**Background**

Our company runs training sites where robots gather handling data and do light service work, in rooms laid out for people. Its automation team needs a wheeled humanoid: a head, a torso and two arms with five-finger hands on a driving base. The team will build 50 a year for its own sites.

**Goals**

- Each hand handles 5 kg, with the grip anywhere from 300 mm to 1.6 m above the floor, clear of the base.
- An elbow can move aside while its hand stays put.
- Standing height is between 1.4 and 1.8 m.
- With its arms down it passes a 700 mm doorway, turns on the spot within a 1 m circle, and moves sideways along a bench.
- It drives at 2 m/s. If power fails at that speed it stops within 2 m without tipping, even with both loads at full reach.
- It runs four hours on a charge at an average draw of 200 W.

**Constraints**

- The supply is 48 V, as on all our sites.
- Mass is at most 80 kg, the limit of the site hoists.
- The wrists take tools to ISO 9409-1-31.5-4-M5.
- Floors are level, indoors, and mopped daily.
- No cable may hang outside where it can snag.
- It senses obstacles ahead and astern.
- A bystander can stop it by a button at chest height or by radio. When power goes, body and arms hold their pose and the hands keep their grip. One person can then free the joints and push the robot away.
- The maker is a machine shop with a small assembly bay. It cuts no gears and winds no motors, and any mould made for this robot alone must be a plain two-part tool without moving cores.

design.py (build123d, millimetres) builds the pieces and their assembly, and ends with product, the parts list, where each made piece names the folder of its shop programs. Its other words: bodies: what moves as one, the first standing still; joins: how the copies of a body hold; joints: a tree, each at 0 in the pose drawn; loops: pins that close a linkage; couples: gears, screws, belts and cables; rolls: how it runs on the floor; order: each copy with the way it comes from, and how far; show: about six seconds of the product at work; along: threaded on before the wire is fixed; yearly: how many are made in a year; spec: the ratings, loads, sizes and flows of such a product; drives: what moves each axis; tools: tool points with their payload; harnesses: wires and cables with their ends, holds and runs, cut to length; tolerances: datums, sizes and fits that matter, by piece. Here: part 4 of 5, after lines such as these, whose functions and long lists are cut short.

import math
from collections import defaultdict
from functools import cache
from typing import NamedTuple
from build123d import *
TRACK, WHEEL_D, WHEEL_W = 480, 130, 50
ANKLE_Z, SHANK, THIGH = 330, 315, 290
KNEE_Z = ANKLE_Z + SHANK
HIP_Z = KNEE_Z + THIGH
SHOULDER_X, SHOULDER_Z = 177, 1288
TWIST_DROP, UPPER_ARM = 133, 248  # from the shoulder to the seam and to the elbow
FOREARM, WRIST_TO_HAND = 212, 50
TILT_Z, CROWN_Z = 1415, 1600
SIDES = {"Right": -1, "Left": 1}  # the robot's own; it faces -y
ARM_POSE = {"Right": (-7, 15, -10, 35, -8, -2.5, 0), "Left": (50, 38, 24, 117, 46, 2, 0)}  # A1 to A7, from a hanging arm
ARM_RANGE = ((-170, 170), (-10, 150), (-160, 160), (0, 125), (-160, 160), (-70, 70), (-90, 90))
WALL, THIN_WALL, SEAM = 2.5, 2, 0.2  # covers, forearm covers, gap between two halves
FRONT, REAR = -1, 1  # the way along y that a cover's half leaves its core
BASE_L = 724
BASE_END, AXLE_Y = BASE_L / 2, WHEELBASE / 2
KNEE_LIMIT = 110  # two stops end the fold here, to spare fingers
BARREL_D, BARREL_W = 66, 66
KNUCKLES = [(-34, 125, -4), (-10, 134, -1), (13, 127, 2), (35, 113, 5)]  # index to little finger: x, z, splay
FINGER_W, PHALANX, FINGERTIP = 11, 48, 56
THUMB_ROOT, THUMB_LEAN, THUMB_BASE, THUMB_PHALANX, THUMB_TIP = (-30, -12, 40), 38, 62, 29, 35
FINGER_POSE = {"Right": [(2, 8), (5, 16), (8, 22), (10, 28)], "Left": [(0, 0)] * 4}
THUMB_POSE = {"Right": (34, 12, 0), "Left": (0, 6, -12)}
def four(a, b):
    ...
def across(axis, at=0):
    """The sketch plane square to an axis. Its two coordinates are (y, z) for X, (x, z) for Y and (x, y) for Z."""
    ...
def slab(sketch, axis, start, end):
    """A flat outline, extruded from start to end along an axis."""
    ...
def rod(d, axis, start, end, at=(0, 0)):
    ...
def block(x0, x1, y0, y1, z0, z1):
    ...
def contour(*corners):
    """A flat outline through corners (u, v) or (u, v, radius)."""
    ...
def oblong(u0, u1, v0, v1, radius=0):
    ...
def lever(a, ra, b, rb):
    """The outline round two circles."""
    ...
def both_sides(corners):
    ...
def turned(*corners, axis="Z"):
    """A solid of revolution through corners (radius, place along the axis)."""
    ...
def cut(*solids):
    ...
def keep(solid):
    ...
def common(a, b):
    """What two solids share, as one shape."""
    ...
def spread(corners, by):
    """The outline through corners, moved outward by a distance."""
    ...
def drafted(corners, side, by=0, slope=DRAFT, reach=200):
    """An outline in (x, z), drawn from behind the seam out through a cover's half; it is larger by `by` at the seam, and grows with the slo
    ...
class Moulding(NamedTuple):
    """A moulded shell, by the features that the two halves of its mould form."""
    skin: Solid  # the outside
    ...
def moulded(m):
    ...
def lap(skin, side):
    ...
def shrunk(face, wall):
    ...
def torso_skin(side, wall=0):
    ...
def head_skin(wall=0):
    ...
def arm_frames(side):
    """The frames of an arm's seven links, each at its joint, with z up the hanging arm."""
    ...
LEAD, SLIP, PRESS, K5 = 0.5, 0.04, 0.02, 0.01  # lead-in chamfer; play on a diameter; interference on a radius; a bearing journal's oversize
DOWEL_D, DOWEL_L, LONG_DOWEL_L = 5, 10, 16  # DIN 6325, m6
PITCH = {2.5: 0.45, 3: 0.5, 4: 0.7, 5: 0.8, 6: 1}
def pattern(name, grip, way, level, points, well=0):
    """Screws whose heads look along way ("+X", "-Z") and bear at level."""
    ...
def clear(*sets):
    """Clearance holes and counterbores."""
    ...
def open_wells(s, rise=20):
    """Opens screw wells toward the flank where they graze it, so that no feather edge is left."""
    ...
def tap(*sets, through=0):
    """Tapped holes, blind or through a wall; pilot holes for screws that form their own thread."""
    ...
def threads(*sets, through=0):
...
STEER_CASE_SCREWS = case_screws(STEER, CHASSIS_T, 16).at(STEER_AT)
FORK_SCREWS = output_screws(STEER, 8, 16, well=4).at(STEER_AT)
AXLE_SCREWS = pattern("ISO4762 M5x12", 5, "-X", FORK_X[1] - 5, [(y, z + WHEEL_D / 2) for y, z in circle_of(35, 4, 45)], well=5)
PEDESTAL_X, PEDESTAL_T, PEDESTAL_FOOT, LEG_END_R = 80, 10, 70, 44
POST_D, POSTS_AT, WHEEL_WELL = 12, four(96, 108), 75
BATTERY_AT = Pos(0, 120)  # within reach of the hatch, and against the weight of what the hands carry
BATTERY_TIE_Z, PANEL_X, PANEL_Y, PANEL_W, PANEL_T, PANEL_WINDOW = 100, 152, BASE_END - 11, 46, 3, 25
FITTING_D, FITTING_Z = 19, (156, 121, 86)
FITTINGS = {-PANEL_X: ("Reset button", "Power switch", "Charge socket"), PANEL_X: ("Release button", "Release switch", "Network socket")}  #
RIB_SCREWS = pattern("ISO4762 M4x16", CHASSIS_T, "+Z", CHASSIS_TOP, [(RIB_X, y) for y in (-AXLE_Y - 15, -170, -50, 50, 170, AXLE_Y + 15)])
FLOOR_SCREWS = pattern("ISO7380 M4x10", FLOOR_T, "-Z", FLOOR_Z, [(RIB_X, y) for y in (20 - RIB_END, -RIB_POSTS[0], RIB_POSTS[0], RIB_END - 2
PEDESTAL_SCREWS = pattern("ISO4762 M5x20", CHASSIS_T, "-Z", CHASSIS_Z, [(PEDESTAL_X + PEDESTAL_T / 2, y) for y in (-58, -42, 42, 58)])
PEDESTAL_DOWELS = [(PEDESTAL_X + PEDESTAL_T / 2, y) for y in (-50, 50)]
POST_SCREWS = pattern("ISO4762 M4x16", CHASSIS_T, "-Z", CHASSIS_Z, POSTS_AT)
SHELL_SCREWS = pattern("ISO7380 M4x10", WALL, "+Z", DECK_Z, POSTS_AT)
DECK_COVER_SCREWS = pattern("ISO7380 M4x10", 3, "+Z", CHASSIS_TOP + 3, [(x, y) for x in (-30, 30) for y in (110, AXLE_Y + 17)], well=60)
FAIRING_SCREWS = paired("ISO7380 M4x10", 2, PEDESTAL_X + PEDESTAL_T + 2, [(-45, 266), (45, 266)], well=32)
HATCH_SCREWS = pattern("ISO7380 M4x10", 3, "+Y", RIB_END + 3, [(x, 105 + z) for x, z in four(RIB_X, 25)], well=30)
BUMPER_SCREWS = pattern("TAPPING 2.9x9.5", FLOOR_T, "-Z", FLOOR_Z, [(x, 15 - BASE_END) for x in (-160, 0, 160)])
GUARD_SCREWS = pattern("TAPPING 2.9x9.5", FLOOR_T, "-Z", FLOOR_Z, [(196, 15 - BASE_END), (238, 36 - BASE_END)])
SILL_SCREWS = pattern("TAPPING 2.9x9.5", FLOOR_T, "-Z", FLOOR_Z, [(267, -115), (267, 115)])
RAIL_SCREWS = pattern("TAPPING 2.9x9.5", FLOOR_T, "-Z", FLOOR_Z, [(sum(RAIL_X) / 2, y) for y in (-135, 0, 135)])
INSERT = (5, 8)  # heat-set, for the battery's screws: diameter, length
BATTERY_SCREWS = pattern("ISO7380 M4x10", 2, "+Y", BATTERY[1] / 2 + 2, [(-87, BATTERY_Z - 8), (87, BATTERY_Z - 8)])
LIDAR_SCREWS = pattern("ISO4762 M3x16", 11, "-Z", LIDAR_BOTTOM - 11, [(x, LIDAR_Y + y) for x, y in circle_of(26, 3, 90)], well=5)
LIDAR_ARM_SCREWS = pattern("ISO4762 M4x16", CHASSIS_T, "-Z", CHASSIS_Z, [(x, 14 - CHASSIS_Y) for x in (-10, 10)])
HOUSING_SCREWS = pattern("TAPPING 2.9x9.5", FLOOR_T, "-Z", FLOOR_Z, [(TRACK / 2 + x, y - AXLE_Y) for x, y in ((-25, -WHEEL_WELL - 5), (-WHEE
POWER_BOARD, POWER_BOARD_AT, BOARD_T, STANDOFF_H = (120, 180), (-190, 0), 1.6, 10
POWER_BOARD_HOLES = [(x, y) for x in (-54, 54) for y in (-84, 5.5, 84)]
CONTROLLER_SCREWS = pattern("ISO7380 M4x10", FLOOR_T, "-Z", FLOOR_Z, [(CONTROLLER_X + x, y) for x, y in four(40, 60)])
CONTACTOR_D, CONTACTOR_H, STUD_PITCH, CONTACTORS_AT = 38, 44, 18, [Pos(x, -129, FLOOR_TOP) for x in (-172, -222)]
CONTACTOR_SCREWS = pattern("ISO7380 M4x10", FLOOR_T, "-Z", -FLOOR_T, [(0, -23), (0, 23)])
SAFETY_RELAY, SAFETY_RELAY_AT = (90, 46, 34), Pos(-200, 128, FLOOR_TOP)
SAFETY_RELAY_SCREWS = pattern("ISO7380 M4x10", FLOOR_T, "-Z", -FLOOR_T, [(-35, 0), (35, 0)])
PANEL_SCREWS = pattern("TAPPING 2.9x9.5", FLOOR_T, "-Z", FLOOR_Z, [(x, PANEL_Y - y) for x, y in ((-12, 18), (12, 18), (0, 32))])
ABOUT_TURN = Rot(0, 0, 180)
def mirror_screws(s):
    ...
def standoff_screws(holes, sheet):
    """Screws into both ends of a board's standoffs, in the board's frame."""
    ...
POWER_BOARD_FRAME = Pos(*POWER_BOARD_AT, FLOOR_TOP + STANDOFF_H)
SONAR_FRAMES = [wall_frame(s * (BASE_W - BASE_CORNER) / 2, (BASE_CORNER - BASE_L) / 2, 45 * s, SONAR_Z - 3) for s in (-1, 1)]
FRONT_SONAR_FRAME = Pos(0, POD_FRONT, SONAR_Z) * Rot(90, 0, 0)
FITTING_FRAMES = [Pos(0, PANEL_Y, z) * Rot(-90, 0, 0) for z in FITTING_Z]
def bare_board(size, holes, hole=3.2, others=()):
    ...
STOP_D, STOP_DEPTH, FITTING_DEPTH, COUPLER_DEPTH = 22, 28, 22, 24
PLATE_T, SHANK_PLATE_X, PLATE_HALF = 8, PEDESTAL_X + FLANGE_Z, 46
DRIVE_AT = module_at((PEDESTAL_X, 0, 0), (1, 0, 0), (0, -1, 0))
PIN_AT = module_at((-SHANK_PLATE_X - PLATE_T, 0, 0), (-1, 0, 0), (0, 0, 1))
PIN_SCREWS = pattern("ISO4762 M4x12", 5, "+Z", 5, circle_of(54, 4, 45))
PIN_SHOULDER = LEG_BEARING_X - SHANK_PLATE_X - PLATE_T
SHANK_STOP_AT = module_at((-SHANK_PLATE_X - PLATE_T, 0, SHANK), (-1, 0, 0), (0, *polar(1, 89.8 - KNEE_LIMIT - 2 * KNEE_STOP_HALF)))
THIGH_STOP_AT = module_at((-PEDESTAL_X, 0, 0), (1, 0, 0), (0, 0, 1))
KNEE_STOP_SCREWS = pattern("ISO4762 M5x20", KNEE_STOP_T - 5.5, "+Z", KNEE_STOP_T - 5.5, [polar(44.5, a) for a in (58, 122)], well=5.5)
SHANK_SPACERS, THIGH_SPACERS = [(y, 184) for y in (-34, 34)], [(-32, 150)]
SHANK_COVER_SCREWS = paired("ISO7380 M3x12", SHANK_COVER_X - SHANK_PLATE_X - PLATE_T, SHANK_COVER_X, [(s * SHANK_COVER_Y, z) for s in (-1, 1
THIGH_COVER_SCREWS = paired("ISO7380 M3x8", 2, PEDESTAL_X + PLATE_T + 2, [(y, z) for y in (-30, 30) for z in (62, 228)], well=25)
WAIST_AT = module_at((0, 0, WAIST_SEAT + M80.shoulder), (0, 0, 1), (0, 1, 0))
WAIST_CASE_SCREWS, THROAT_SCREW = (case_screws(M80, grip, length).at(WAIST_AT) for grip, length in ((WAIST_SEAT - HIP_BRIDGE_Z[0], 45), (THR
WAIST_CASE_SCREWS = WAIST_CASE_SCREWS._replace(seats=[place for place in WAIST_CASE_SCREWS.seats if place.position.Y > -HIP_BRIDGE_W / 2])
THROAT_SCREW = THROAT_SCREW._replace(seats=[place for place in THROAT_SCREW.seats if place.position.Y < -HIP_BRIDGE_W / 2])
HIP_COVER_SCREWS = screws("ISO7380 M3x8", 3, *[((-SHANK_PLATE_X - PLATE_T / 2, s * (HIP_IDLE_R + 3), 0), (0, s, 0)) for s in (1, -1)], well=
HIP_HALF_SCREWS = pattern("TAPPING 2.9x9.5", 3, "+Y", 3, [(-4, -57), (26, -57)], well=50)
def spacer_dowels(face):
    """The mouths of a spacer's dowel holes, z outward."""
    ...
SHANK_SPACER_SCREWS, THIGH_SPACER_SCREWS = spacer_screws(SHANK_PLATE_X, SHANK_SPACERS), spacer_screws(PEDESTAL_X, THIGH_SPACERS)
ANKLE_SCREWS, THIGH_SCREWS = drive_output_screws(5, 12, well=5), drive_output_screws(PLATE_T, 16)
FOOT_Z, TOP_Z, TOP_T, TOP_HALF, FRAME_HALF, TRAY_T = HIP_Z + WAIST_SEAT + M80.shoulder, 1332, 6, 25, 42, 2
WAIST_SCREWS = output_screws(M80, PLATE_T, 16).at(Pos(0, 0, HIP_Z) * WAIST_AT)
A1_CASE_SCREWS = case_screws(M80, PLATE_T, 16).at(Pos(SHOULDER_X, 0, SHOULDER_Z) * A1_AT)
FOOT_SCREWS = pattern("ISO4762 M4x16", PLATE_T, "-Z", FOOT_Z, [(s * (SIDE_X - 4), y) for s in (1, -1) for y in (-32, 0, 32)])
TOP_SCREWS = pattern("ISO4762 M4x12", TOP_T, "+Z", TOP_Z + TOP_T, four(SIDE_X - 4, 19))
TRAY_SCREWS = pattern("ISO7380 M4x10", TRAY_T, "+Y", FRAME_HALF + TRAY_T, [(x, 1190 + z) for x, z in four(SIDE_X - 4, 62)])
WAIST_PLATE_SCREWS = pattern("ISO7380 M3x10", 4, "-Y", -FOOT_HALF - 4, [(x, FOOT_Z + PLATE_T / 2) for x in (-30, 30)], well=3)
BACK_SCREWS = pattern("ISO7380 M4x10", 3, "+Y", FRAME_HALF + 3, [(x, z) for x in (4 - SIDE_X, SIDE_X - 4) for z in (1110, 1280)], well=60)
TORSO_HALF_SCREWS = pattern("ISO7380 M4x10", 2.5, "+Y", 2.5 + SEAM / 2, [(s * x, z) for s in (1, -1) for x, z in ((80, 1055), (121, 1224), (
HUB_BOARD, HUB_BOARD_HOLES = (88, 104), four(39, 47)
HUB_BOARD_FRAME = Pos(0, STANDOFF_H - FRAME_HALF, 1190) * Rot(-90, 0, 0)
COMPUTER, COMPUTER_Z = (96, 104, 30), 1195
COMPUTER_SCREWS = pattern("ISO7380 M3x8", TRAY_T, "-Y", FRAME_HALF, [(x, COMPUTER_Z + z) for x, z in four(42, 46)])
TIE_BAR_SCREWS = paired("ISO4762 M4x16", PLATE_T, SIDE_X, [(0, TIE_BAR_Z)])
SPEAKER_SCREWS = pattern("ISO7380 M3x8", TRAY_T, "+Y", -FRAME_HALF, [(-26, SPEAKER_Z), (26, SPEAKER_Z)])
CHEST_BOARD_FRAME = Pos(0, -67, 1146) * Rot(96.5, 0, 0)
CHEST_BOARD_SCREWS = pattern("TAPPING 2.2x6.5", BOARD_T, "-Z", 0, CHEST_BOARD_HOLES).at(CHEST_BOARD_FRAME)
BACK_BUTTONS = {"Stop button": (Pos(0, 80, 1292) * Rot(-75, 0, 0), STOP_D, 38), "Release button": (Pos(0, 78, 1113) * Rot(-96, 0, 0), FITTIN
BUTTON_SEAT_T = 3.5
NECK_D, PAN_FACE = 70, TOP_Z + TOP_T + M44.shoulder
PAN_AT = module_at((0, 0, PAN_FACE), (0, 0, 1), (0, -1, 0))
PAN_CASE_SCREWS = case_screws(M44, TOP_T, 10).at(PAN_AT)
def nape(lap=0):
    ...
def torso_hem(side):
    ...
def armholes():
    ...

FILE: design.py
def back_moulding():
    (tubes, pins), (more_tubes, more_pins) = wells(BACK_SCREWS), wells(TORSO_HALF_SCREWS)
    vents = [slab(oblong(-36, 36, z, z + 4, 1.9), "Y", 74, 100) for z in range(COMPUTER_Z - 38, COMPUTER_Z + 40, 12)]
    skin, room = torso_skin(REAR), torso_skin(REAR, WALL)
    for frame, _, d in BACK_BUTTONS.values():  # a flat seat for each button, outside and in
        skin += frame * turned((0, 0), (d / 2, 0), (d / 2 + 3, -7), (0, -7))
        room -= frame * turned((0, -BUTTON_SEAT_T), (d / 2 - 1, -BUTTON_SEAT_T), (d / 2 + 1, 1), (0, 1))
        room += frame * turned((0, -BUTTON_SEAT_T), (d / 2 - 2, -BUTTON_SEAT_T), (d / 2 + 1, -12), (0, -12))
    return Moulding(skin, room, tubes + more_tubes, [drafted(nape(), REAR, -1, reach=100), *pins, *more_pins, *vents], [torso_hem(REAR), armholes()], **lap(torso_skin, REAR))


@cache
def make_back_shell():
    with BuildPart() as back:
        add(moulded(back_moulding()))
        cut(*[frame * rod(thread + 0.5, "Z", 5, -10) for frame, thread, _ in BACK_BUTTONS.values()])
    return back.part


# ================================================================ neck and head, in the robot's frame. Inside and back
TILT_FACE, HEAD_WALL, VISOR_T, HEAD_SPLIT = 19, 3.5, 2, 12
TILT_AT = module_at((TILT_FACE, 0, TILT_Z), (1, 0, 0), (0, 0, -1))
TILT_SEAT, NECK_TIE_Z = TILT_FACE - M44.shoulder, PAN_FACE + 22
VISOR = [(22, 1408, 30), (52, 1440, 60), (65, 1482, 90), (61, 1535, 100), (53, 1561, 3)]  # half outline: x, z, radius
VISOR_BACK = -68.5  # the visor's flanks end square here, without a feather edge
CHEEK_EDGE = [(-92, 1411), (-82, 1424), (VISOR_BACK + SEAM, 1442), (VISOR_BACK + SEAM, 1557)]  # and so does the shell beside them: y, z
FACE_OPENING = [(-93, 1413), (-86, 1426), (-73.5, 1444), (-73.5, 1556)]  # edge of the ledge that the visor is bonded to
BROW_Z, BROW_BACK, BROW_SLOT, BROW_HOOK, EAR_AT, EAR_D, EAR_X = 1572, -83, (82, 7), (5, 4), (-14, 1512), 44, 77
CAMERA, CAMERA_Y, CAMERA_Z, CARRIER_Y, CARRIER_T = (90, 25, 30), -55, 1505, -50, 7
APERTURES = (-25, 0, 25, 35)  # imager, projector, imager, colour
PAN_SCREWS = output_screws(M44, WEB_T, 10).at(PAN_AT)
TILT_CASE_SCREWS = case_screws(M44, WEB_T, 10).at(TILT_AT)
TILT_SCREWS = output_screws(M44, 3, 8, "ISO7380", well=2).at(TILT_AT)
NECK_COVER_SCREWS = pattern("ISO7380 M3x8", 3, "+Z", PAN_FACE + WEB_T + 3, [(-6, -27), (6, -27)])
CARRIER_SCREWS = pattern("TAPPING 2.9x16", WEB_T, "+X", TILT_FACE + WEB_T, [(-32, 1468), (-32, 1485)])
CAMERA_SCREWS = pattern("ISO4762 M3x16", CARRIER_Y + CARRIER_T - CAMERA_Y, "+Y", CARRIER_Y + CARRIER_T, [(-22.5, CAMERA_Z), (22.5, CAMERA_Z)])
FACE_SCREWS = pattern("TAPPING 2.9x13", CARRIER_T, "+Y", CARRIER_Y + CARRIER_T, [(s * x, z) for s in (1, -1) for x, z in ((56, 1470), (54, 1536))])
HEAD_HALF_SCREWS = pattern("TAPPING 2.9x9.5", 3, "+Y", HEAD_SPLIT + 3, [(s * x, z) for s in (1, -1) for x, z in ((52, 1452), (54, 1552))], well=80)
BROW_BOARD, BROW_BOARD_HOLES = (80, 18), [(-35, 0), (35, 0)]
BROW_BOARD_FRAME = Pos(0, -76, BROW_Z) * Rot(90, 0, 0)
BROW_BOARD_SCREWS = pattern("TAPPING 2.2x6.5", BOARD_T, "-Z", 0, BROW_BOARD_HOLES).at(BROW_BOARD_FRAME)


@cache
def make_neck_bracket():
    with BuildPart() as bracket:
        with BuildSketch(across("Z", PAN_FACE)):
            add(contour((TILT_SEAT - WEB_T, 23), (TILT_SEAT - WEB_T, -23), (TILT_SEAT, -23), (-10, -30.5), (10, -30.5), (16, -23), (16, 14, 8), (-8, 23)))
        extrude(amount=WEB_T)
        with BuildSketch(across("X", TILT_SEAT)):
            with Locations((0, TILT_Z)):
                Circle(23)
            add(oblong(-23, 23, PAN_FACE, TILT_Z))
            with Locations((0, PAN_FACE + 14)):
                Circle(5, mode=Mode.SUBTRACT)  # cable way
        extrude(amount=-WEB_T)
        seat(M44.pilot, "Z", PAN_FACE, PAN_FACE + WEB_T)
        seat(M44.cap[0], "X", TILT_SEAT, TILT_SEAT - WEB_T, (0, TILT_Z))
        tie_holes("X", TILT_SEAT, TILT_SEAT - WEB_T, (18, NECK_TIE_Z), (-9, NECK_TIE_Z), d=3.4)
        clear(PAN_SCREWS, TILT_CASE_SCREWS)
        tap(NECK_COVER_SCREWS, through=WEB_T)
    return bracket.part


@cache
def make_neck_cover():
    with BuildPart() as cover:
        add(ring(NECK_D - 2 * THIN_WALL, NECK_D, PAN_FACE - 8, TILT_Z + 4))
        add(common(block(-30, 30, -40, -23.5, PAN_FACE + WEB_T, PAN_FACE + WEB_T + 3), rod(NECK_D - 1, "Z", PAN_FACE, TILT_Z)))
        cut(slab(oblong(-27, 24, TILT_Z - 17, TILT_Z + 30, 12), "X", 0, 40), block(TILT_FACE - 1.5, 40, -40, 0, TILT_Z - 11, TILT_Z + 30))
        cut(slab(oblong(-18, 18, PAN_FACE + WEB_T + 3, PAN_FACE + WEB_T + 14, 3), "Y", -40, -20))  # the throat's window, over its two screws
        clear(NECK_COVER_SCREWS)
    return cover.part


@cache
def make_head_plate():
    with BuildPart() as plate:
        with BuildSketch(across("X", TILT_FACE)):
            add(lever((0, TILT_Z), 15.5, (-27, 1476), 15))
        extrude(amount=WEB_T)
        seat(M44.pilot, "X", TILT_FACE, TILT_FACE + WEB_T, (0, TILT_Z))
        clear(TILT_SCREWS, CARRIER_SCREWS)
    return plate.part


@cache
def make_camera_carrier():
    with BuildPart() as carrier:
        with BuildSketch(across("Y", CARRIER_Y + CARRIER_T)):
            add(contour(*both_sides([(60, 1462, 6), (63, 1500, 40), (58, 1542, 6)])))
            add([oblong(-12, 12, CAMERA_Z - 8, CAMERA_Z + 8, 4), oblong(-42, 42, 1521, 1535, 4), oblong(-42, 0, 1470, 1488, 4)], mode=Mode.SUBTRACT)
        extrude(amount=CARRIER_T)
        add([place * rod(14, "Z", -CARRIER_T, -CAMERA_SCREWS.grip) for place in CAMERA_SCREWS.seats])
        add(block(TILT_FACE - 16, TILT_FACE, CARRIER_Y, -24, 1462, 1493))
        clear(CAMERA_SCREWS, FACE_SCREWS)
        tap(CARRIER_SCREWS)
    return carrier.part


@cache
def make_depth_camera():
    w, high, deep = CAMERA
    with BuildPart() as camera:
        with BuildSketch(across("Y", CAMERA_Y)), Locations((0, CAMERA_Z)):
            RectangleRounded(w, high, 10)
        extrude(amount=deep)
        cut(*[rod(9, "Y", CAMERA_Y - deep, CAMERA_Y - deep + 1, (x, CAMERA_Z)) for x in APERTURES])
        socket((0, CAMERA_Y, CAMERA_Z), (0, 1, 0), (1, 0, 0), "USB-C")
        tap(CAMERA_SCREWS)
    return camera.part


@cache
def make_camera_hood():
    """Reaches from the camera's face to the visor, and keeps the projector's light out of the imagers."""
    face, side, high = CAMERA_Y - CAMERA[2], CAMERA[0] / 2 - 1, CAMERA[1] / 2
    with BuildPart() as hood:
        with BuildSketch(across("Y", face)), Locations((0, CAMERA_Z)):
            RectangleRounded(2 * side, 2 * high, 9)
            RectangleRounded(2 * side - 3, 2 * high - 3, 7.5, mode=Mode.SUBTRACT)
            with GridLocations(23, 0, 2, 1):
                Rectangle(1.5, 2 * high - 1)
        extrude(amount=20)
        keep(head_skin(VISOR_T + 0.4))
    return hood.part


def visor_outline(play):
    return slab(shrunk(contour(*both_sides(VISOR)), -play), "Y", -120, VISOR_BACK + play)


def brow_slot(play):
    """A bar whose ends turn down."""
    (end, high), drop = (v / 2 for v in BROW_SLOT), BROW_Z - BROW_SLOT[1] / 2 - BROW_HOOK[1]
    corners = [(end, BROW_Z + high, 4), (end, drop, 2), (end - BROW_HOOK[0], drop, 2), (end - BROW_HOOK[0], BROW_Z - high, 1.5)]
    return slab(spread(both_sides(corners), play), "Y", -120, BROW_BACK)


@cache
def head_shell():
    r, drop = NECK_D / 2 + 1.5, 95
    with BuildPart() as shell:
        add(head_skin())
        cut(head_skin(HEAD_WALL))
        # room for the neck over the whole tilt
        for lean, front, corner in ((-46, r + 4, 8), (-22, r, 26), (0, r, 26), (26, r, 26)):
            cut(Pos(0, 0, TILT_Z) * Rot(lean, 0, 0) * slab(oblong(-r - lean / 200, r + lean / 200, -front, r, corner), "Z", -drop, 8))
    return shell.part


@cache
def make_face_shell():
    with BuildPart() as face:
        add(common(head_shell(), Pos(0, HEAD_SPLIT) * half("front")))
        cheeks, opening = (slab(contour((-120, edge[0][1]), *edge, (-120, edge[-1][1])), "X", -80, 80) for edge in (CHEEK_EDGE, FACE_OPENING))
        cut((visor_outline(SEAM) + cheeks) - head_skin(VISOR_T), opening, brow_slot(0.35))
        for s in (FACE_SCREWS, HEAD_HALF_SCREWS):
            for x, y, z in (place.position for place in s.seats):
                add(common(block(x - math.copysign(4, x), 2 * x, y - s.grip, y - s.grip - 9, z - 4, z + 4), head_skin(2.4)))
            tap(s)
        cut(*[rod(6.2, "X", s * 60, s * 80, EAR_AT) for s in (1, -1)])
    return face.part


@cache
def make_rear_head_shell():
    with BuildPart() as rear:
        add(common(head_shell(), Pos(0, HEAD_SPLIT) * half("rear")))
        posts(head_skin(1), HEAD_HALF_SCREWS, 9.5)
        clear(HEAD_HALF_SCREWS)
        open_wells(HEAD_HALF_SCREWS)
    return rear.part


@cache
def make_visor():
    with BuildPart() as visor:
        add(common(head_skin(), visor_outline(0)))
        cut(head_skin(VISOR_T))
    return visor.part


@cache
def make_left_ear_cap():
    with BuildPart() as cap:
        add(Pos(0, *EAR_AT) * turned((0, 60), (EAR_D / 2 + 2, 60), (EAR_D / 2, EAR_X, 2), (15, EAR_X), (14, EAR_X - 1), (0, EAR_X - 1), axis="X"))
        cut(head_skin())
        add(rod(5.8, "X", 68, EAR_X - 2, EAR_AT))
    return cap.part


@cache
def make_right_ear_cap():
    return mirrored(make_left_ear_cap())


@cache
def make_brow_diffuser():
    with BuildPart() as lens:
        add(common(head_skin(1), brow_slot(0)))
        add(common(head_skin(HEAD_WALL), block(-31, 31, -120, BROW_BACK, BROW_Z - 6.5, BROW_Z + 6.5)))  # a flange, bonded behind the slot
        add([place * rod(5.5, "Z", -BOARD_T, -8) for place in BROW_BOARD_SCREWS.seats])
        tap(BROW_BOARD_SCREWS)
    return lens.part


@cache
def make_brow_light_board():
    return bare_board(BROW_BOARD, BROW_BOARD_HOLES, 2.7)


# ================================================================ where every copy goes, and in which order
PLACES, BODIES = defaultdict(list), defaultdict(list, base=[])
GROUPS, JOINS, JOINTS, DRIVES, COUPLES, LOOPS, TOOLS, WHEELS = ([] for _ in range(8))
PX, NX, PY, NY, PZ, NZ = (1, 0, 0), (-1, 0, 0), (0, 1, 0), (0, -1, 0), (0, 0, 1), (0, 0, -1)
SCREW_KINDS, SCREW_NAMES = {"ISO4762": "Cap screw", "ISO7380": "Button screw", "TAPPING": "Tapping screw"}, {}
ANKLE, KNEE, HIP = (Pos(0, 0, z) for z in (ANKLE_Z, KNEE_Z, HIP_Z))


class Bench:
    """A sub-assembly. Pieces go onto the current body, and are placed in its frame."""

    def __init__(self, name, body, frame=Pos()):
        self.name, self.steps = name, []
        self.on(body, frame)

    def on(self, body, frame):
        self.body, self.frame = body, frame

    def copy(self, piece, at=Pos(), body=None, frame=None):
        PLACES[piece].append((self.frame if frame is None else frame) * at)
        BODIES[body or self.body].append(name := f"{piece}-{len(PLACES[piece])}")
        return name

    def step(self, names, way=None, travel=60):
        self.steps.append({"put": list(names), **({"from": heading(self.frame, *way), "travel": travel} if way else {})})
        return names

    def put(self, piece, way=None, travel=60, at=Pos(), body=None):
        return self.step([self.copy(piece, at, body)], way, travel)[0]

    def take(self, bench, way, travel=120):
        GROUPS.append({"group": bench.name, "steps": bench.steps})
        self.step(["@" + bench.name], way, travel)

    def screw(self, *sets):
        for s in sets:
            piece, ways = f"{SCREW_KINDS[s.kind]} {s.name.split()[1]}", defaultdict(list)
            SCREW_NAMES[piece] = s.name
            for place in s.seats:
                ways[tuple(heading(place, *PZ))].append(self.copy(piece, place))
            for way, names in ways.items():
                self.step(names, way, s.length + s.well + 4)

    def module(self, name, at, body, frame, way, travel=90):
        """A bought module: its case on the current body, its output on the next."""
        return self.step([self.copy(name + " case", at), self.copy(name + " output", at, body, frame)], way, travel)


def pivot(frame, axis):
    return {"at": list(frame.position), "axis": list((frame * Pos(*axis)).position - frame.position)}


def hinge(name, on, moves, frame, axis, limits=None, pose=0):
    JOINTS.append({"name": name, "type": "hinge", "on": on, "moves": moves, **pivot(frame, axis), **({"range": [v - pose for v in limits]} if limits else {})})


def driven(by, torque, speed, brake=False):
    DRIVES.append({"joint": JOINTS[-1]["name"], "by": list(by), "rated": torque[0], "peak": torque[1], "speed": speed, "brake": brake})


def join(how, piece, *others):
    JOINS.extend([other, piece, how] for other in others)

def leg_drive(joint, gear, case, output, frame, speed):
    """Builds one leg drive, with its housing on the body case."""
    b, rotor = Bench(joint + " drive", case, frame * DRIVE_AT), joint + " rotor"
    housing_piece, case_piece, output_piece, wave_piece = gear.pieces
    housing = b.put(housing_piece)
    stator = b.put("Stator", NZ)
    bearing = lambda bench, z: bench.step([bench.copy("Motor bearing inner", Pos(0, 0, z), rotor), bench.copy("Motor bearing outer", Pos(0, 0, z), case)], NZ)[0]
    front = bearing(b, FRONT_BEARING_Z)
    join("snap", housing, b.put("Bore circlip", NZ, at=Pos(0, 0, BORE_GROOVE)))
    r = Bench(joint + " rotor set", rotor, b.frame)
    shaft, magnets = r.put("Rotor shaft"), r.put("Rotor", NZ)
    join("press", shaft, front, bearing(r, REAR_BEARING_Z), r.put("Tube bush", NZ, 20, Pos(0, 0, SHAFT_Z[0] + TUBE_BUSH[1]) * Rot(180, 0, 0)))
    b.take(r, NZ, 80)
    join("press", housing, b.put("Hub seal", PZ, 20, Pos(0, 0, HUB_SEAL_Z)))
    wave = b.put(wave_piece, PZ, body=rotor)
    join("snap", shaft, b.put("Shaft circlip", PZ, 20, Pos(0, 0, SHAFT_GROOVES[0]), rotor))
    join("press", wave, b.put("Tube seal", PZ, 20, Pos(0, 0, TUBE_SEAL_Z), rotor))
    g = Bench(joint + " gear", case, b.frame)
    _, flange = g.step([g.copy(case_piece), g.copy(output_piece, body=output)])
    join("press", flange, g.put("Encoder tube", NZ, 40, body=output))
    b.take(g, PZ, DRIVE_L)
    b.screw(gear.screws)
    b.put("End shield", NZ)
    b.step([b.copy("Brake body"), b.copy("Brake disc", body=rotor)], NZ)
    b.screw(BRAKE_SCREWS)
    b.put("Motor encoder ring", NZ, body=rotor)
    join("snap", shaft, b.put("Shaft circlip", NZ, 20, Pos(0, 0, SHAFT_GROOVES[1]), rotor))
    b.put("Output encoder ring", NZ, body=output)
    b.put("Set screw", PX, 20, Pos((TUBE_END_D - SLIP) / 2 + SET_SCREW[1], 0, SET_SCREW_Z) * Rot(0, 90, 0), output)
    c = Bench(joint + " driver", case, b.frame)
    c.put("Drive cover")
    c.put("Servo driver", PZ)
    c.screw(DRIVER_SCREWS)
    b.take(c, NZ, 40)
    b.screw(END_SCREWS)
    join("glue", housing, stator)
    join("glue", shaft, magnets)
    hinge(rotor, case, rotor, frame, PX)
    COUPLES.append({"follows": rotor, "drive": joint, "ratio": -DRIVE_RATIO if joint == "hip" else DRIVE_RATIO, "between": [wave, flange], "unit": True})
    DRIVES.append({"joint": joint, "by": [stator, magnets], "rated": gear.torque[0], "peak": gear.torque[1], "speed": speed, "brake": True})
    return b


def support_pin(b, at, outer_body):
    pin = b.put("Hollow pin", NX, at=at * PIN_AT)
    b.screw(PIN_SCREWS.at(at * PIN_AT))
    place = at * PIN_AT * Pos(0, 0, PIN_SHOULDER)
    inner, _ = b.step([b.copy("Leg bearing inner", place), b.copy("Leg bearing outer", place, outer_body)], NX)
    join("press", pin, inner)


def spacers(b, piece, face, places):
    for y, z in places:
        s = Bench(f"{'front' if y < 0 else 'rear'} {piece.lower()}", b.body, b.frame * Pos(0, y, z))
        join("press", s.put(piece), *[s.put("Dowel", heading(mouth, *PZ), 20, mouth * Pos(0, 0, -DOWEL_L / 2)) for mouth in spacer_dowels(face)])
        b.take(s, NX, 60)


def wheel_module(corner, x, y):
    frame, fork, wheel = Pos(x, y) * Rot(0, 0, 180 * (x < 0)), corner + " fork", corner + " wheel"
    b = Bench(corner + " module", fork, frame)
    b.put("Wheel fork")
    b.on("base", frame)
    steering = b.module("Steering module", STEER_AT, fork, frame, PZ)
    hinge(corner + " steering", "base", fork, frame * Pos(0, 0, FORK_TOP), PZ, (-100, 100))
    driven(steering, STEER.torque, 180)
    b.on(fork, frame)
    b.screw(FORK_SCREWS)
    motor = b.step([b.copy("Hub stator"), b.copy("Wheel", Pos(0, 0, WHEEL_D / 2), wheel)], PX, 80)
    b.screw(AXLE_SCREWS)
    hinge(wheel, fork, wheel, frame * Pos(0, 0, WHEEL_D / 2), (math.copysign(1, x), 0, 0))
    driven(motor, (4, 12), 1950, True)
    WHEELS.append([wheel, motor[1]])
    return b


def board_on_standoffs(b, piece, frame, holes, sheet):
    below, above = standoff_screws(holes, sheet)
    b.step([b.copy("Standoff", frame * Pos(*hole)) for hole in holes], heading(frame, *PZ))
    b.screw(below.at(frame))
    b.put(piece, heading(frame, *PZ), at=frame)
    b.screw(above.at(frame))


def fitting(b, piece, frame, d, wall):
    b.put(piece, heading(frame, *PZ), at=frame)
    b.put(f"Panel nut M{d}", heading(frame, *NZ), 30, frame * Pos(0, 0, -wall))


def floor():
    b = Bench("floor", "base")
    b.put("Floor plate")
    for turn, bumper in ((Pos(), "Bumper"), (ABOUT_TURN, "Rear bumper")):
        for piece, s, at in (("Battery rail", RAIL_SCREWS, BATTERY_AT * turn), (bumper, BUMPER_SCREWS, turn), ("Side sill", SILL_SCREWS, turn),
                             ("Left corner guard", GUARD_SCREWS, turn), ("Right corner guard", mirror_screws(GUARD_SCREWS), turn),
                             ("Left wheel housing", HOUSING_SCREWS, turn), ("Right wheel housing", mirror_screws(HOUSING_SCREWS), turn)):
            b.put(piece, PZ, 100, at)
            b.screw(s.at(at))
    for rail, place in zip((2, 1), BATTERY_SCREWS.at(BATTERY_AT).seats):
        join("press", f"Battery rail-{rail}", b.put("Insert", PY, 20, place * Pos(0, 0, -BATTERY_SCREWS.grip)))  # melted in
    board_on_standoffs(b, "Power board", POWER_BOARD_FRAME, POWER_BOARD_HOLES, FLOOR_T)
    for piece, s, at in (("Motion controller", CONTROLLER_SCREWS, Pos()), ("Safety relay", SAFETY_RELAY_SCREWS, SAFETY_RELAY_AT), *[("Contactor", CONTACTOR_SCREWS, at) for at in CONTACTORS_AT]):
        b.put(piece, PZ, at=at)
        b.screw(s.at(at))
    for side, (x, pieces) in zip(SIDES, FITTINGS.items()):
        panel = Bench(side.lower() + " rear panel", "base", Pos(x, 0))
        panel.put("Rear panel")
        for piece, frame in zip(pieces, FITTING_FRAMES):
            fitting(panel, piece, frame, FITTING_D, PANEL_T)
        b.take(panel, PZ, 120)
        b.screw(PANEL_SCREWS.at(panel.frame))
    return b


def lidar(end, turn):
    b = Bench(end + " lidar", "base", turn)
    b.put("Lidar arm")
    b.put("Lidar", PZ)
    b.screw(LIDAR_SCREWS)
    return b


def shell():
    b = Bench("shell", "base")
    skin = b.put("Base shell")
    pod = b.put("Lidar pod", NY, 90)
    join("glue", pod, b.put("Sonar", NY, at=FRONT_SONAR_FRAME))
    join("glue", skin, pod, *[b.put("Sonar", heading(frame, *PZ), at=frame) for frame in SONAR_FRAMES])
    return b


def shank():
    b = Bench("shank", "shank", ANKLE)
    b.put("Shank drive plate")
    for joint, output, frame, z, speed in (("ankle", "base", ANKLE, 0, 45), ("knee", "thigh", KNEE, SHANK, 60)):
        b.take(leg_drive(joint, SHANK_GEAR, "shank", output, frame, speed), NX)
        b.screw(SHANK_DRIVE_SCREWS.at(Pos(0, 0, z) * DRIVE_AT))
    spacers(b, "Shank spacer", SHANK_PLATE_X, SHANK_SPACERS)
    b.put("Shank pin plate", NX)
    b.screw(SHANK_SPACER_SCREWS)
    support_pin(b, Pos(), "base")
    support_pin(b, Pos(0, 0, SHANK), "thigh")
    b.put("Knee stop", NX, at=SHANK_STOP_AT)
    b.screw(KNEE_STOP_SCREWS.at(SHANK_STOP_AT))
    return b


def hip():
    b = Bench("hip", "hip", HIP)
    b.put("Hip block")
    waist = b.module("Module 80", WAIST_AT, "torso", HIP, PZ)
    hinge("waist", "hip", "torso", HIP * WAIST_AT, PZ, (-90, 90))
    driven(waist, M80.torque, 90, True)
    b.screw(WAIST_CASE_SCREWS, THROAT_SCREW)
    b.take(leg_drive("hip", HIP_GEAR, "hip", "thigh", HIP, 45), PX)
    b.screw(HIP_DRIVE_SCREWS.at(DRIVE_AT))
    support_pin(b, Pos(), "thigh")
    return b


def hub_frame(side):
    return arm_frames(side)[0] * Rot(0, 180 * (side == "Right"), 0)


def torso():
    b = Bench("torso", "torso")
    b.put("Torso foot")
    for side, turn in zip(SIDES, (ABOUT_TURN, Pos())):
        name = side.lower()
        s = Bench(name + " torso side", "torso", turn)
        s.put("Torso side")
        pitch = s.step([s.copy("Module 80 case", Pos(SHOULDER_X, 0, SHOULDER_Z) * A1_AT), s.copy("Module 80 output", A1_AT, name + " hub", hub_frame(side))], PX)
        s.screw(A1_CASE_SCREWS)
        hinge(name + " shoulder pitch", "torso", name + " hub", arm_frames(side)[0], NX, ARM_RANGE[0], ARM_POSE[side][0])
        driven(pitch, M80.torque, 150, True)
        b.take(s, PZ)
    b.put("Tie bar", NY, 70)
    b.screw(TIE_BAR_SCREWS, FOOT_SCREWS)
    return b


def neck():
    b = Bench("neck", "torso")
    b.put("Torso top")
    pan = b.module("Module 44", PAN_AT, "neck", Pos(), PZ)
    b.screw(PAN_CASE_SCREWS)
    hinge("neck pan", "torso", "neck", Pos(0, 0, PAN_FACE), PZ, (-80, 80))
    driven(pan, M44.torque, 120)
    b.on("neck", Pos())
    b.put("Neck bracket", PZ)
    b.screw(PAN_SCREWS)
    tilt = b.module("Module 44", TILT_AT, "head", Pos(), PX)
    b.screw(TILT_CASE_SCREWS)
    hinge("neck tilt", "neck", "head", Pos(0, 0, TILT_Z), PX, (-25, 45))
    driven(tilt, M44.torque, 120)
    b.put("Neck cover", PZ, 90)
    b.screw(NECK_COVER_SCREWS)
    return b


def face():
    b = Bench("face", "head")
    mask = b.put("Face shell")
    join("glue", mask, b.put("Visor", NY), b.put("Brow diffuser", PY, 110), b.put("Left ear cap", PX), b.put("Right ear cap", NX))
    b.put("Brow light board", PY, 110, BROW_BOARD_FRAME)
    b.screw(BROW_BOARD_SCREWS)
    return b


def chest():
    b = Bench("chest", "torso")
    collar = b.put("Collar")
    for side, s in SIDES.items():
        h = Bench(side.lower() + " chest half", "torso")
        skin = h.put(side + " chest")
        for place in TORSO_HALF_SCREWS.seats:
            if s * place.position.X > 0:
                join("press", skin, h.put("Insert", PY, 20, place * Pos(0, 0, -TORSO_HALF_SCREWS.grip)))  # melted in
        b.take(h, NY, 120)
        join("glue", collar, skin)
    join("glue", collar, b.put("Chest diffuser", PY, 110))
    b.put("Chest light board", PY, 110, CHEST_BOARD_FRAME)
    b.screw(CHEST_BOARD_SCREWS)
    return b


def hand(b, side):
    """The bought hand: two joints in each finger and three in the thumb."""
    name, s, palm_body = side.lower(), SIDES[side], b.body
    parts = [b.copy(side + " palm")]

    def digit(joint, piece, parent, frame, axis, limits, pose, torque):
        body = f"{name} {joint}"
        parts.append(b.copy(piece, frame, body))
        hinge(body, parent[0], body, b.frame * frame, axis, limits, pose)
        driven((parent[1], parts[-1]), torque, 120)
        return body, parts[-1]

    for finger, (x, z, splay), (first, second) in zip(("index", "middle", "ring", "little"), KNUCKLES, FINGER_POSE[side]):
        frame = Pos(s * x, 0, z) * Rot(0, s * splay, 0) * Rot(first, 0, 0)
        link = digit(finger, "Finger link", (palm_body, parts[0]), frame, PX, (0, 80), first, (1, 1.5))
        digit(finger + " tip", "Fingertip", link, frame * Pos(0, 0, PHALANX) * Rot(second, 0, 0), PX, (0, 85), second, (0.55, 0.8))
    swing, first, second = THUMB_POSE[side]
    frame = Pos(s * THUMB_ROOT[0], *THUMB_ROOT[1:]) * Rot(0, 0, s * swing)
    link = digit("thumb swing", side + " thumb base", (palm_body, parts[0]), frame, (0, 0, s), (0, 90), swing, (1, 1.5))
    frame = frame * thumb_frame(s) * Rot(first, 0, 0)
    link = digit("thumb", "Thumb link", link, frame, PX, (0, 50), first, (0.65, 1))
    digit("thumb tip", "Thumb tip", link, frame * Pos(0, 0, THUMB_PHALANX) * Rot(second, 0, 0), PX, (-15, 75), second, (0.35, 0.5))
    b.step(parts, PZ, 40)
    b.screw(CUFF_SCREWS)
    TOOLS.append({"on": parts[0], "at": spot(b.frame, 0, -30, 80), "payload_kg": 5})


def held_above_wrist(name):
    """The axes between floor and wrist, which their drives hold still while the wrist's rods move."""
    return dict.fromkeys(["ankle", "knee", "hip", "waist"] + [f"{name} {axis}" for axis in ("shoulder pitch", "shoulder roll", "arm twist", "elbow", "forearm twist")], 0)


def forearm(side):
    """Fork, twist module, forearm and wrist."""
    name, (_, _, _, elbow, twisted, gimbal, flange) = side.lower(), arm_frames(side)
    pose, wrist = ARM_POSE[side], twisted * Pos(0, 0, -FOREARM)
    fork, link, crank, ring_body, palm = (f"{name} {part}" for part in ("fork", "forearm", "crank", "gimbal", "hand"))
    b = Bench(name + " forearm", fork, elbow)
    b.put("Elbow fork")
    twist = b.module("Module 52", A5_AT, link, twisted, NZ)
    b.screw(A5_CASE_SCREWS)
    hinge(name + " forearm twist", fork, link, elbow * Pos(0, 0, A5_FACE), (0, 0, -SIDES[side]), ARM_RANGE[4], pose[4])
    driven(twist, M52.torque, 200, True)
    b.on(link, wrist)
    frame = b.put("Forearm frame", NZ)
    b.screw(A5_SCREWS)
    join("press", frame, b.put("Flanged bush", PY, 20, Pos(0, FRAME_BACK) * Rot(-90, 0, 0)), b.put("Flanged bush", NY, 70, Pos(0, FRAME_EAR) * Rot(90, 0, 0)))
    cranked = wrist * Pos(0, 0, ROD_LENGTH) * Rot(0, pose[5], 0) * Pos(0, 0, -ROD_LENGTH)
    bend = b.step([b.copy("Wrist module case", A6_AT), b.copy("Wrist module output", A6_AT * CRANK_CLOCK, crank, cranked)], NY, 90)
    b.screw(A6_CASE_SCREWS)
    hinge(name + " wrist bend", link, crank, wrist * Pos(0, 0, ROD_LENGTH), PY, ARM_RANGE[5], pose[5])
    JOINTS[-1]["after"] = held_above_wrist(name)
    driven(bend, WRIST.torque, 200, True)
    b.on(crank, cranked)
    b.put("Wrist crank", NY)
    b.screw(CRANK_SCREWS)
    g = Bench(name + " wrist", ring_body, gimbal)
    g.put("Wrist collar")
    hinge(name + " gimbal", link, ring_body, wrist, PY)
    roll = g.module("Tool module", A7_AT, palm, flange, NZ)
    g.screw(A7_CASE_SCREWS)
    hinge(name + " wrist roll", ring_body, palm, gimbal * Pos(0, 0, A7_FACE), PZ, ARM_RANGE[6], pose[6])
    driven(roll, TOOL.torque, 200, True)
    b.take(g, NY, 80)
    for rod_body, (x, z) in zip((name + " rod", name + " second rod"), ROD_PINS):
        r = Bench(rod_body, rod_body, gimbal * Pos(x, 0, z) * Rot(0, -pose[5], 0))
        join("press", r.put("Wrist rod"), *[r.put("Rod bush", NY, 20, Pos(0, ROD_Y, eye) * Rot(90, 0, 0)) for eye in (0, ROD_LENGTH)])
        b.on(rod_body, r.frame)
        b.take(r, NY, 20)
        for eye, body in ((0, ring_body), (ROD_LENGTH, crank)):
            b.put("Shoulder screw", NY, 20, Pos(0, -GIMBAL_SIDE, eye) * Rot(90, 0, 0), body)
        hinge(rod_body, crank, rod_body, b.frame * Pos(0, ROD_Y - ROD_T / 2, ROD_LENGTH), PY)
        LOOPS.append({"between": [rod_body, ring_body], **pivot(b.frame * Pos(0, ROD_Y - ROD_T / 2), PY)})
    b.on(link, wrist)
    strap = b.put("Forearm strap", NY)
    b.screw(STRAP_SCREWS)
    join("press", strap, b.put("Wrist bush", NY, 20, Pos(0, -WRIST_EAR) * Rot(90, 0, 0)))
    b.on(ring_body, gimbal)
    for place in PIVOT_SCREWS.seats:
        b.put("Pivot washer", heading(place, *PZ), 20, place)
    b.screw(PIVOT_SCREWS)
    b.on(palm, flange)
    a = Bench(name + " adapter", palm, flange)
    join("press", a.put("Wrist adapter"), a.put("Dowel", PZ, 20, TOOL_PIN_AT * Pos(0, 0, TOOL_PIN_DEPTH - DOWEL_L)))
    b.take(a, NZ, 60)
    b.screw(TOOL_SCREWS)
    return b


def arm(b, side):
    name, s, pose = side.lower(), SIDES[side], ARM_POSE[side]
    hub, shoulder, upper, elbow, twisted, gimbal, flange = arm_frames(side)
    hub_body, cap, upper_body, fork = (f"{name} {part}" for part in ("hub", "shoulder", "upper arm", "fork"))
    b.on(hub_body, hub_frame(side))
    saddle = b.put("Shoulder hub", PX)
    b.screw(HUB_SCREWS)
    roll = b.module("Module 70", A2_AT, cap, shoulder, PX)
    join("clamp", roll[0], saddle, b.put("Shoulder clamp", PX))
    b.screw(CLAMP_SCREWS, A2_CASE_SCREWS)
    hinge(name + " shoulder roll", hub_body, cap, hub, (0, -s, 0), ARM_RANGE[1], pose[1])
    driven(roll, M70.torque, 150, True)

    u = Bench(name + " upper arm", cap, shoulder)
    u.put("Shoulder bracket")
    twist = u.module("Module 60", A3_AT, upper_body, upper * Pos(0, 0, UPPER_ARM), NZ)
    u.screw(A3_CASE_SCREWS)
    hinge(name + " arm twist", cap, upper_body, shoulder * Pos(0, 0, -TWIST_DROP), (0, 0, s), ARM_RANGE[2], pose[2])
    driven(twist, M60.torque, 180, True)
    u.on(upper_body, upper)
    u.put("Twist horn", NZ)
    u.screw(HORN_SCREWS)
    barrel = u.put("Elbow housing", NY)
    join("glue", barrel, u.put("Cable bush", PZ, 12, Pos(CABLE_BUSH_X, 0, BARREL_D / 2)))
    join("press", barrel, *[u.put("Dowel", PY, 20, Pos(x, TAB_Y[1] - DOWEL_L / 2, z) * Rot(-90, 0, 0)) for x, z in TAB_DOWELS])
    u.screw(TAB_SCREWS)
    bend = u.module("Module 60", A4_AT, fork, elbow, NX)
    u.screw(A4_CASE_SCREWS)
    hinge(name + " elbow", upper_body, fork, upper, NX, ARM_RANGE[3], pose[3])
    driven(bend, M60.torque, 180, True)

    b.on(cap, shoulder)
    b.take(u, NY)
    b.screw(A2_SCREWS)
    b.on(upper_body, upper)
    b.put("Upper arm rear", PY)
    b.put("Upper arm front", NY)
    b.screw(UPPER_COVER_SCREWS, UPPER_HALF_SCREWS)
    b.on(fork, elbow)
    b.take(forearm(side), NX)
    b.screw(A4_SCREWS)
    b.on(name + " hand", flange * hand_mount(side))
    hand(b, side)
    for turn in (Pos(), ABOUT_TURN):
        b.on(name + " gimbal", gimbal * turn)
        b.put("Wrist cover", PX, 30)
        b.screw(at_plus_x(WRIST_COVER_SCREWS))

    b.on(cap, shoulder)
    b.put(side + " shoulder front", NY)
    b.put(side + " shoulder rear", PY)
    b.screw(shoulder_cover_screws(-s), SHOULDER_HALF_SCREWS)
    b.on(fork, elbow)
    b.put("Elbow drive cover", NX)
    b.put("Elbow cable cover", PX)
    b.screw(EAR_COVER_SCREWS, IDLE_COVER_SCREWS)
    b.on(name + " forearm", twisted * Pos(0, 0, -FOREARM))
    b.put("Forearm front", NY)
    b.put("Forearm rear", PY)
    b.screw(FOREARM_FRONT_SCREWS, FOREARM_REAR_SCREWS, FOREARM_HALF_SCREWS)


def pedestal_foot(b, cheek, turn):
    """Screwed down in line, then reamed together with the chassis plate and dowelled."""
    b.screw(PEDESTAL_SCREWS.at(turn))
    dowels = [b.put("Long dowel", NZ, 30, turn * Pos(*at, CHASSIS_Z)) for at in PEDESTAL_DOWELS]
    for piece in ("Chassis plate-1", cheek):
        join("press", piece, *dowels)

def robot():
    hinge("ankle", "base", "shank", ANKLE, PX, (0, 75))
    hinge("knee", "shank", "thigh", KNEE, NX, (0, KNEE_LIMIT))
    hinge("hip", "thigh", "hip", HIP, PX, (-45, 90))
    b = Bench("robot", "base")
    b.put("Chassis plate")
    pedestal_foot(b, b.put("Drive pedestal", PZ), Pos())
    b.take(shank(), NX)
    b.screw(ANKLE_SCREWS.at(ANKLE * DRIVE_AT))
    pedestal_foot(b, b.put("Bearing pedestal", NX), ABOUT_TURN)
    for turn in (Pos(), ABOUT_TURN):
        b.put("Chassis rib", NZ, at=turn)
        b.screw(RIB_SCREWS.at(turn))
    b.step([b.copy("Shell post", Pos(x, y)) for x, y in POSTS_AT], PZ)
    b.screw(POST_SCREWS)
    for end, turn in (("front", Pos()), ("rear", ABOUT_TURN)):
        b.take(lidar(end, turn), PZ)
        b.screw(LIDAR_ARM_SCREWS.at(turn))
    b.take(floor(), NZ)
    b.screw(FLOOR_SCREWS, FLOOR_SCREWS.at(ABOUT_TURN))
    for corner, (x, y) in zip(("front right", "front left", "rear right", "rear left"), four(TRACK / 2, AXLE_Y)):
        b.take(wheel_module(corner, x, y), NZ, 170)
        b.screw(STEER_CASE_SCREWS.at(Pos(x, y)))

    b.on("thigh", KNEE)
    b.put("Thigh drive plate", PX)
    b.screw(THIGH_SCREWS.at(DRIVE_AT))
    b.take(hip(), NX)
    b.screw(THIGH_SCREWS.at(Pos(0, 0, THIGH) * DRIVE_AT))
    spacers(b, "Thigh spacer", PEDESTAL_X, THIGH_SPACERS)
    p = Bench("thigh bearing side", "thigh", KNEE)
    p.put("Thigh bearing plate")
    p.put("Knee stop", PX, at=THIGH_STOP_AT)
    p.screw(KNEE_STOP_SCREWS.at(THIGH_STOP_AT))
    b.take(p, NX, 60)
    b.screw(THIGH_SPACER_SCREWS)

    b.on("torso", Pos())
    b.take(torso(), PZ)
    b.screw(WAIST_SCREWS)
    b.take(neck(), PZ)
    b.screw(TOP_SCREWS)
    front, rear = Bench("hub tray", "torso"), Bench("computer tray", "torso")
    front.put("Hub tray", at=ABOUT_TURN)
    front.put("Speaker", NY)
    front.screw(SPEAKER_SCREWS)
    board_on_standoffs(front, "Hub board", HUB_BOARD_FRAME, HUB_BOARD_HOLES, TRAY_T)
    b.take(front, NY)
    rear.put("Computer tray")
    rear.put("Vision computer", PY)
    rear.screw(COMPUTER_SCREWS)
    b.take(rear, PY)
    b.screw(TRAY_SCREWS, TRAY_SCREWS.at(ABOUT_TURN))

    b.on("head", Pos())
    b.put("Head plate", PX)
    b.screw(TILT_SCREWS)
    b.put("Camera carrier", NY)
    b.screw(CARRIER_SCREWS)
    b.put("Depth camera", NY)
    b.screw(CAMERA_SCREWS)
    join("glue", "Depth camera-1", b.put("Camera hood", NY))
    for side in SIDES:
        arm(b, side)

    b.on("hip", HIP)
    b.put("Hip front", NY, 90)
    b.put("Hip rear", PY, 90)
    b.screw(HIP_COVER_SCREWS, HIP_HALF_SCREWS)
    for turn in (Pos(), ABOUT_TURN):
        b.on("torso", turn)
        b.put("Waist plate", NY, 90)
        b.screw(WAIST_PLATE_SCREWS)
    b.on("torso", Pos())
    b.take(chest(), NY, 100)
    back = Bench("back", "torso")
    join("glue", back.put("Back shell"), back.put("Nape", NY, 90))
    for piece, (frame, thread, _) in BACK_BUTTONS.items():
        fitting(back, piece, frame, thread, BUTTON_SEAT_T)
    b.take(back, PY, 100)
    b.screw(BACK_SCREWS, TORSO_HALF_SCREWS)
    b.on("head", Pos())
    b.take(face(), NY)
    b.screw(FACE_SCREWS)
    b.put("Rear head shell", PY, 90)
    b.screw(HEAD_HALF_SCREWS)
    b.on("shank", ANKLE)
    b.put("Shank front", NY, 100)
    b.put("Shank rear", PY, BASE_END + 20)
    b.screw(SHANK_COVER_SCREWS)
    b.on("thigh", KNEE)
    b.put("Thigh front", NY, 100)
    b.put("Thigh rear", PY, BASE_END + 20)
    b.screw(THIGH_COVER_SCREWS)
    b.on("base", Pos())
    b.take(shell(), None)
    b.steps[-1]["path"] = [[0, 0, 230], [0, -BASE_L - 56, 0]]  # its slot passes the shank
    b.screw(SHELL_SCREWS)
    b.put("Deck cover", PZ, 100)
    b.screw(DECK_COVER_SCREWS)
    for turn, s in ((Pos(), FRONT), (ABOUT_TURN, REAR)):
        b.put("Fairing half", at=turn)
        b.steps[-1]["path"] = [[0, 90 * s, 0], [0, 300 * s, 300]]  # it comes down between leg and lidar
    b.screw(FAIRING_SCREWS)
    b.put("Battery", PY, 420, BATTERY_AT)
    b.screw(BATTERY_SCREWS.at(BATTERY_AT))
    b.put("Battery hatch", PY)
    b.screw(HATCH_SCREWS)
    return [*GROUPS, *b.steps]


ORDER = robot()


# ================================================================ parts list
AL, AL_HARD, AL_SHEET = "aluminium 6061-T6", "aluminium 7075-T6", "aluminium 5052-H32"
WHITE, DARK, BLACK, BRIGHT, LIT = "white paint", "#38383a paint", "black paint", "aluminium", "#1e90ff plastic"
MADE = {
    (AL, BRIGHT): ["Chassis plate", "Chassis rib", "Shell post", "Drive pedestal", "Bearing pedestal", "Shank spacer", "Thigh spacer", "Drive housing", "Shank drive housing", "End shield",
                   "Drive cover", "Torso foot", "Torso side", "Torso top", "Tie bar", "Wrist adapter", "Lidar arm"],
    (AL_HARD, BRIGHT): ["Shank drive plate", "Shank pin plate", "Thigh drive plate", "Thigh bearing plate", "Hollow pin", "Knee stop", "Hip block", "Twist horn",
                        "Forearm strap", "Wrist collar", "Neck bracket", "Head plate"],
    (AL_HARD, BLACK): ["Wheel fork", "Shoulder hub", "Shoulder clamp", "Shoulder bracket", "Elbow fork", "Forearm frame"],
    (AL_HARD, WHITE): ["Elbow housing"],
    (AL_SHEET, BRIGHT): ["Hub tray", "Computer tray"],
    ("mild steel S235", BLACK): ["Floor plate"],
    ("alloy steel 42CrMo4", "blackened steel"): ["Rotor shaft", "Encoder tube", "Wrist crank", "Wrist rod"],
    ("ABS", WHITE): ["Base shell", "Deck cover", "Fairing half", "Shank front", "Shank rear", "Thigh front", "Thigh rear", "Left chest", "Right chest", "Back shell"],
    ("ABS", DARK): ["Collar"],
    ("ABS", "black plastic"): ["Left wheel housing", "Right wheel housing"],
    ("acetal (POM)", "black plastic"): ["Battery rail"],
    ("PA12", WHITE): ["Battery hatch", "Left shoulder front", "Left shoulder rear", "Right shoulder front", "Right shoulder rear", "Upper arm front", "Upper arm rear",
                      "Elbow drive cover", "Elbow cable cover", "Forearm front", "Forearm rear"],
    ("PA12", "#c8c8cc paint"): ["Lidar pod"],
    ("PA12", DARK): ["Hip front", "Hip rear", "Waist plate", "Nape", "Neck cover", "Face shell", "Rear head shell", "Left ear cap", "Right ear cap"],
    ("PA12", BLACK): ["Bumper", "Rear bumper", "Side sill", "Left corner guard", "Right corner guard", "Rear panel", "Camera hood", "Wrist cover"],
    ("PA12", "grey plastic"): ["Camera carrier"],
    ("resin", LIT): ["Chest diffuser", "Brow diffuser"],
    ("acrylic", "#08080a plastic"): ["Visor"],  # smoked cast sheet that passes infrared; it looks black over the dark inside
    ("FR4", "green"): ["Power board", "Hub board", "Chest light board", "Brow light board"]}


def bought(name, finish, grams, **more):
    return {"bought": name, "finish": finish, "grams": grams, **more}


def barrel_thread(d, length, male=True):
    return [{"male": male, "d": d, "pitch": 1, "from": [0, 0, 0], "to": [0, 0, -length]}]


def reducer(gear):
    title = "strain wave reducer {} x {}, {}, {}:1, {} N m, {} N m peak, with crossed roller bearing and lip seal".format(gear.d, -REDUCER_END, gear.kind, DRIVE_RATIO, *gear.torque)
    tapped = [{"threads": threads(gear.screws)}, {"threads": threads(drive_output_screws(0, 8))}, {}]
    return {piece: bought(title, "steel", grams, **more) for piece, grams, more in zip(gear.pieces[1:], gear.grams, tapped)}


MOTOR = "frameless servo motor 76 x 20, 48 V 400 W, 1.7 N m"
BRAKE = "spring-applied brake 54 x 10, 48 V 6 W, 2 N m"
HUB_MOTOR = "hub servo motor 130 x 50 with driver, spring-applied brake of 2 N m, release input and polyurethane tyre, 48 V 150 W"
HAND = "five-finger dexterous hand, 11 servo actuators with self-locking screws, bus terminator, 48 V 30 W"
HAND_LOOK, CASE_LOOK = "#2c2c2e plastic", "#26262a paint"
BOUGHT = {
    **{name + " case": bought(m.title, CASE_LOOK, round(0.8 * m.grams), threads=threads(case_screws(m, 0, 8))) for name, m in MODULES.items()},
    **{name + " output": bought(m.title, "steel", round(0.2 * m.grams), threads=threads(output_screws(m, 0, 8))) for name, m in MODULES.items()},
    **reducer(HIP_GEAR),
    **reducer(SHANK_GEAR),
    "Hub seal": bought("radial shaft seal {} x {} x {}, NBR".format(*HUB_SEAL), "black rubber", 1.7, material="NBR rubber"),
    "Tube seal": bought("radial shaft seal {} x {} x {}, NBR".format(*TUBE_SEAL), "black rubber", 6, material="NBR rubber"),
    "Stator": bought(MOTOR, "copper", 310),
    "Rotor": bought(MOTOR, "steel", 110),
    "Motor bearing inner": bought("sealed ball bearing 6804-2RS 20 x 32 x 7", "steel", 7),
    "Motor bearing outer": bought("sealed ball bearing 6804-2RS 20 x 32 x 7", "steel", 11),
    "Brake body": bought(BRAKE, "blackened steel", 120),
    "Brake disc": bought(BRAKE, "steel", 25),
    "Motor encoder ring": bought("magnetic encoder ring 18 x 36 on a hub", "blackened steel", 12),
    "Output encoder ring": bought("magnetic encoder ring 10 x 25 on a set-screw hub", "blackened steel", 13, threads=[
        {"male": False, "d": SET_SCREW[0], "pitch": PITCH[SET_SCREW[0]], "from": [TUBE_END_D / 2 + SET_SCREW[1], 0, SET_SCREW_Z], "to": [TUBE_END_D / 2 - 0.3, 0, SET_SCREW_Z]}]),
    "Set screw": {"bought": "ISO4026 M{}x{}".format(*SET_SCREW), "finish": "blackened steel"},
    "Shaft circlip": bought(f"circlip DIN 471 {SHAFT_END_D} x {CLIP_T}", "blackened steel", 1.1, material="spring steel", flexible=True),
    "Bore circlip": bought(f"spiral retaining ring {MOTOR_BEARING_D} x {CLIP_T}, a circlip without lugs for the standard groove", "blackened steel", 2.2, material="spring steel", flexible=True),
    "Tube bush": bought("wrapped plain bush {} x {} x {}, PTFE-lined".format(TUBE_D, *TUBE_BUSH), "bronze", 1.7),
    "Servo driver": bought("ring servo driver 72 mm with two encoder heads, brake output and release input, 48 V 15 A", "green plastic", 45, threads=threads(DRIVER_SCREWS, through=6)),
    "Leg bearing inner": bought("sealed ball bearing 6808-2RS 40 x 52 x 7", "steel", 14),
    "Leg bearing outer": bought("sealed ball bearing 6808-2RS 40 x 52 x 7", "steel", 19),
    "Hub stator": bought(HUB_MOTOR, "blackened steel", 1100, threads=threads(AXLE_SCREWS)),
    "Wheel": bought(HUB_MOTOR, "black rubber", 1000),
    "Battery": bought("lithium battery pack 48 V 20 Ah with BMS protection, thermistor and fuse", "#28324a plastic", 7000),
    "Motion controller": bought("real-time motion controller with inertial sensor, stop input, CAN and four-port Ethernet switch, 12 V 10 W", CASE_LOOK, 520, threads=threads(CONTROLLER_SCREWS)),
    "Vision computer": bought("Jetson Orin NX box computer with fan, stop input, two CAN ports and Wi-Fi with two aerials, 12 V 25 W", CASE_LOOK, 430, threads=threads(COMPUTER_SCREWS)),
    "Speaker": bought("USB speaker module with microphones, 5 V 3 W", "black plastic", 45, threads=threads(SPEAKER_SCREWS)),
    "Depth camera": bought("stereo depth camera 90 x 25 x 30, USB 5 V 3 W", CASE_LOOK, 97, threads=threads(CAMERA_SCREWS)),
    "Lidar": bought("dome lidar 46 mm, fed over its Ethernet lead, 12 V 6 W", "#10222e plastic", 150, threads=threads(LIDAR_SCREWS)),
    "Sonar": bought("ultrasonic sensor pair with CAN, 12 V 0.3 W", "white plastic", 18),
    "Stop button": bought("emergency stop button 22 mm with two positive-opening contacts, 60 V 2 A", "red plastic", 45, threads=barrel_thread(STOP_D, 12)),
    "Safety relay": bought("two-channel safety relay with radio stop receiver, 0.2 s off-delay, feedback loop and monitored reset, 12 V 3 W", "yellow plastic", 160, threads=threads(SAFETY_RELAY_SCREWS)),
    "Contactor": bought("sealed DC contactor, breaks 50 A at 200 V DC, with mirror contact and suppressed coil of 12 V 3 W", "black plastic", 120, threads=threads(CONTACTOR_SCREWS, through=8)),
    "Reset button": bought("momentary push button 19 mm, 60 V 2 A", "stainless steel", 20, threads=barrel_thread(FITTING_D, 12)),
    "Power switch": bought("latching push switch 19 mm, 60 V 5 A", "stainless steel", 22, threads=barrel_thread(FITTING_D, 12)),
    "Charge socket": bought("keyed charge socket 19 mm with shrouded contacts, 60 V 10 A", "nickel", 25, threads=barrel_thread(FITTING_D, 12)),
    "Release button": bought("momentary push button 19 mm with raised cap, 60 V 2 A", "yellow plastic", 20, threads=barrel_thread(FITTING_D, 12)),
    "Release switch": bought("latching push switch 19 mm with one make and one positive-opening break contact, 60 V 2 A", "yellow plastic", 22, threads=barrel_thread(FITTING_D, 12)),
    "Network socket": bought("RJ45 feed-through coupler for a 19 mm hole", "black plastic", 14, threads=barrel_thread(FITTING_D, 12)),
    **{f"Panel nut M{d}": bought(f"panel nut M{d}x1", "nickel", 5, threads=barrel_thread(d, 4, False)) for d in (FITTING_D, STOP_D)},
    "Standoff": bought("hexagon spacer M3 x 10, tapped through", "brass", 2, threads=[{"male": False, "d": 3, "pitch": PITCH[3], "from": [0, 0, 0], "to": [0, 0, -STANDOFF_H]}]),
    "Cable bush": bought("nylon cable bush for a 7 mm hole", "black plastic", 0.1),
    "Wrist bush": bought(f"wrapped plain bush {PIVOT_D} x {BUSH_D} x {WRIST_EAR_T}, PTFE-lined", "bronze", 0.7),
    "Flanged bush": bought(f"flanged plain bush {PIVOT_D} x {BUSH_D} x {FLANGED_BUSH_L}, PTFE-lined", "bronze", 1.3),
    "Pivot washer": bought("large washer ISO 7093, {} x {} x {}".format(*PIVOT_WASHER), "steel", 0.8),
    "Dowel": bought(f"hardened dowel pin DIN 6325 {DOWEL_D} x {DOWEL_L}", "steel", 1.5),
    "Long dowel": bought(f"hardened dowel pin DIN 6325 {DOWEL_D} x {LONG_DOWEL_L}", "steel", 2.4),
    "Rod bush": bought(f"wrapped plain bush {ROD_PIN_D} x {ROD_EYE_BORE} x {ROD_T}, PTFE-lined", "bronze", 0.4),
    "Shoulder screw": bought(f"precision low-head shoulder screw {ROD_PIN_D} x {ROD_SHOULDER}, thread M{ROD_THREAD[0]}", "stainless steel", 1.2, threads=[
        {"male": True, "d": ROD_THREAD[0], "pitch": PITCH[ROD_THREAD[0]], "from": [0, 0, 0], "to": [0, 0, -ROD_THREAD[1]]}]),
    "Insert": {"bought": f"INSERT M4x{INSERT[1]}"},
    **{side + " palm": bought(HAND, HAND_LOOK, 400) for side in SIDES},
    **{side + " thumb base": bought(HAND, HAND_LOOK, 50) for side in SIDES},
    "Finger link": bought(HAND, "#58585c plastic", 13),
    "Fingertip": bought(HAND, HAND_LOOK, 8),
    "Thumb link": bought(HAND, HAND_LOOK, 10),
    "Thumb tip": bought(HAND, HAND_LOOK, 7),
    **{piece: {"bought": name, "finish": "blackened steel"} for piece, name in SCREW_NAMES.items()}}
BOUGHT["Wrist module case"]["finish"] = BRIGHT
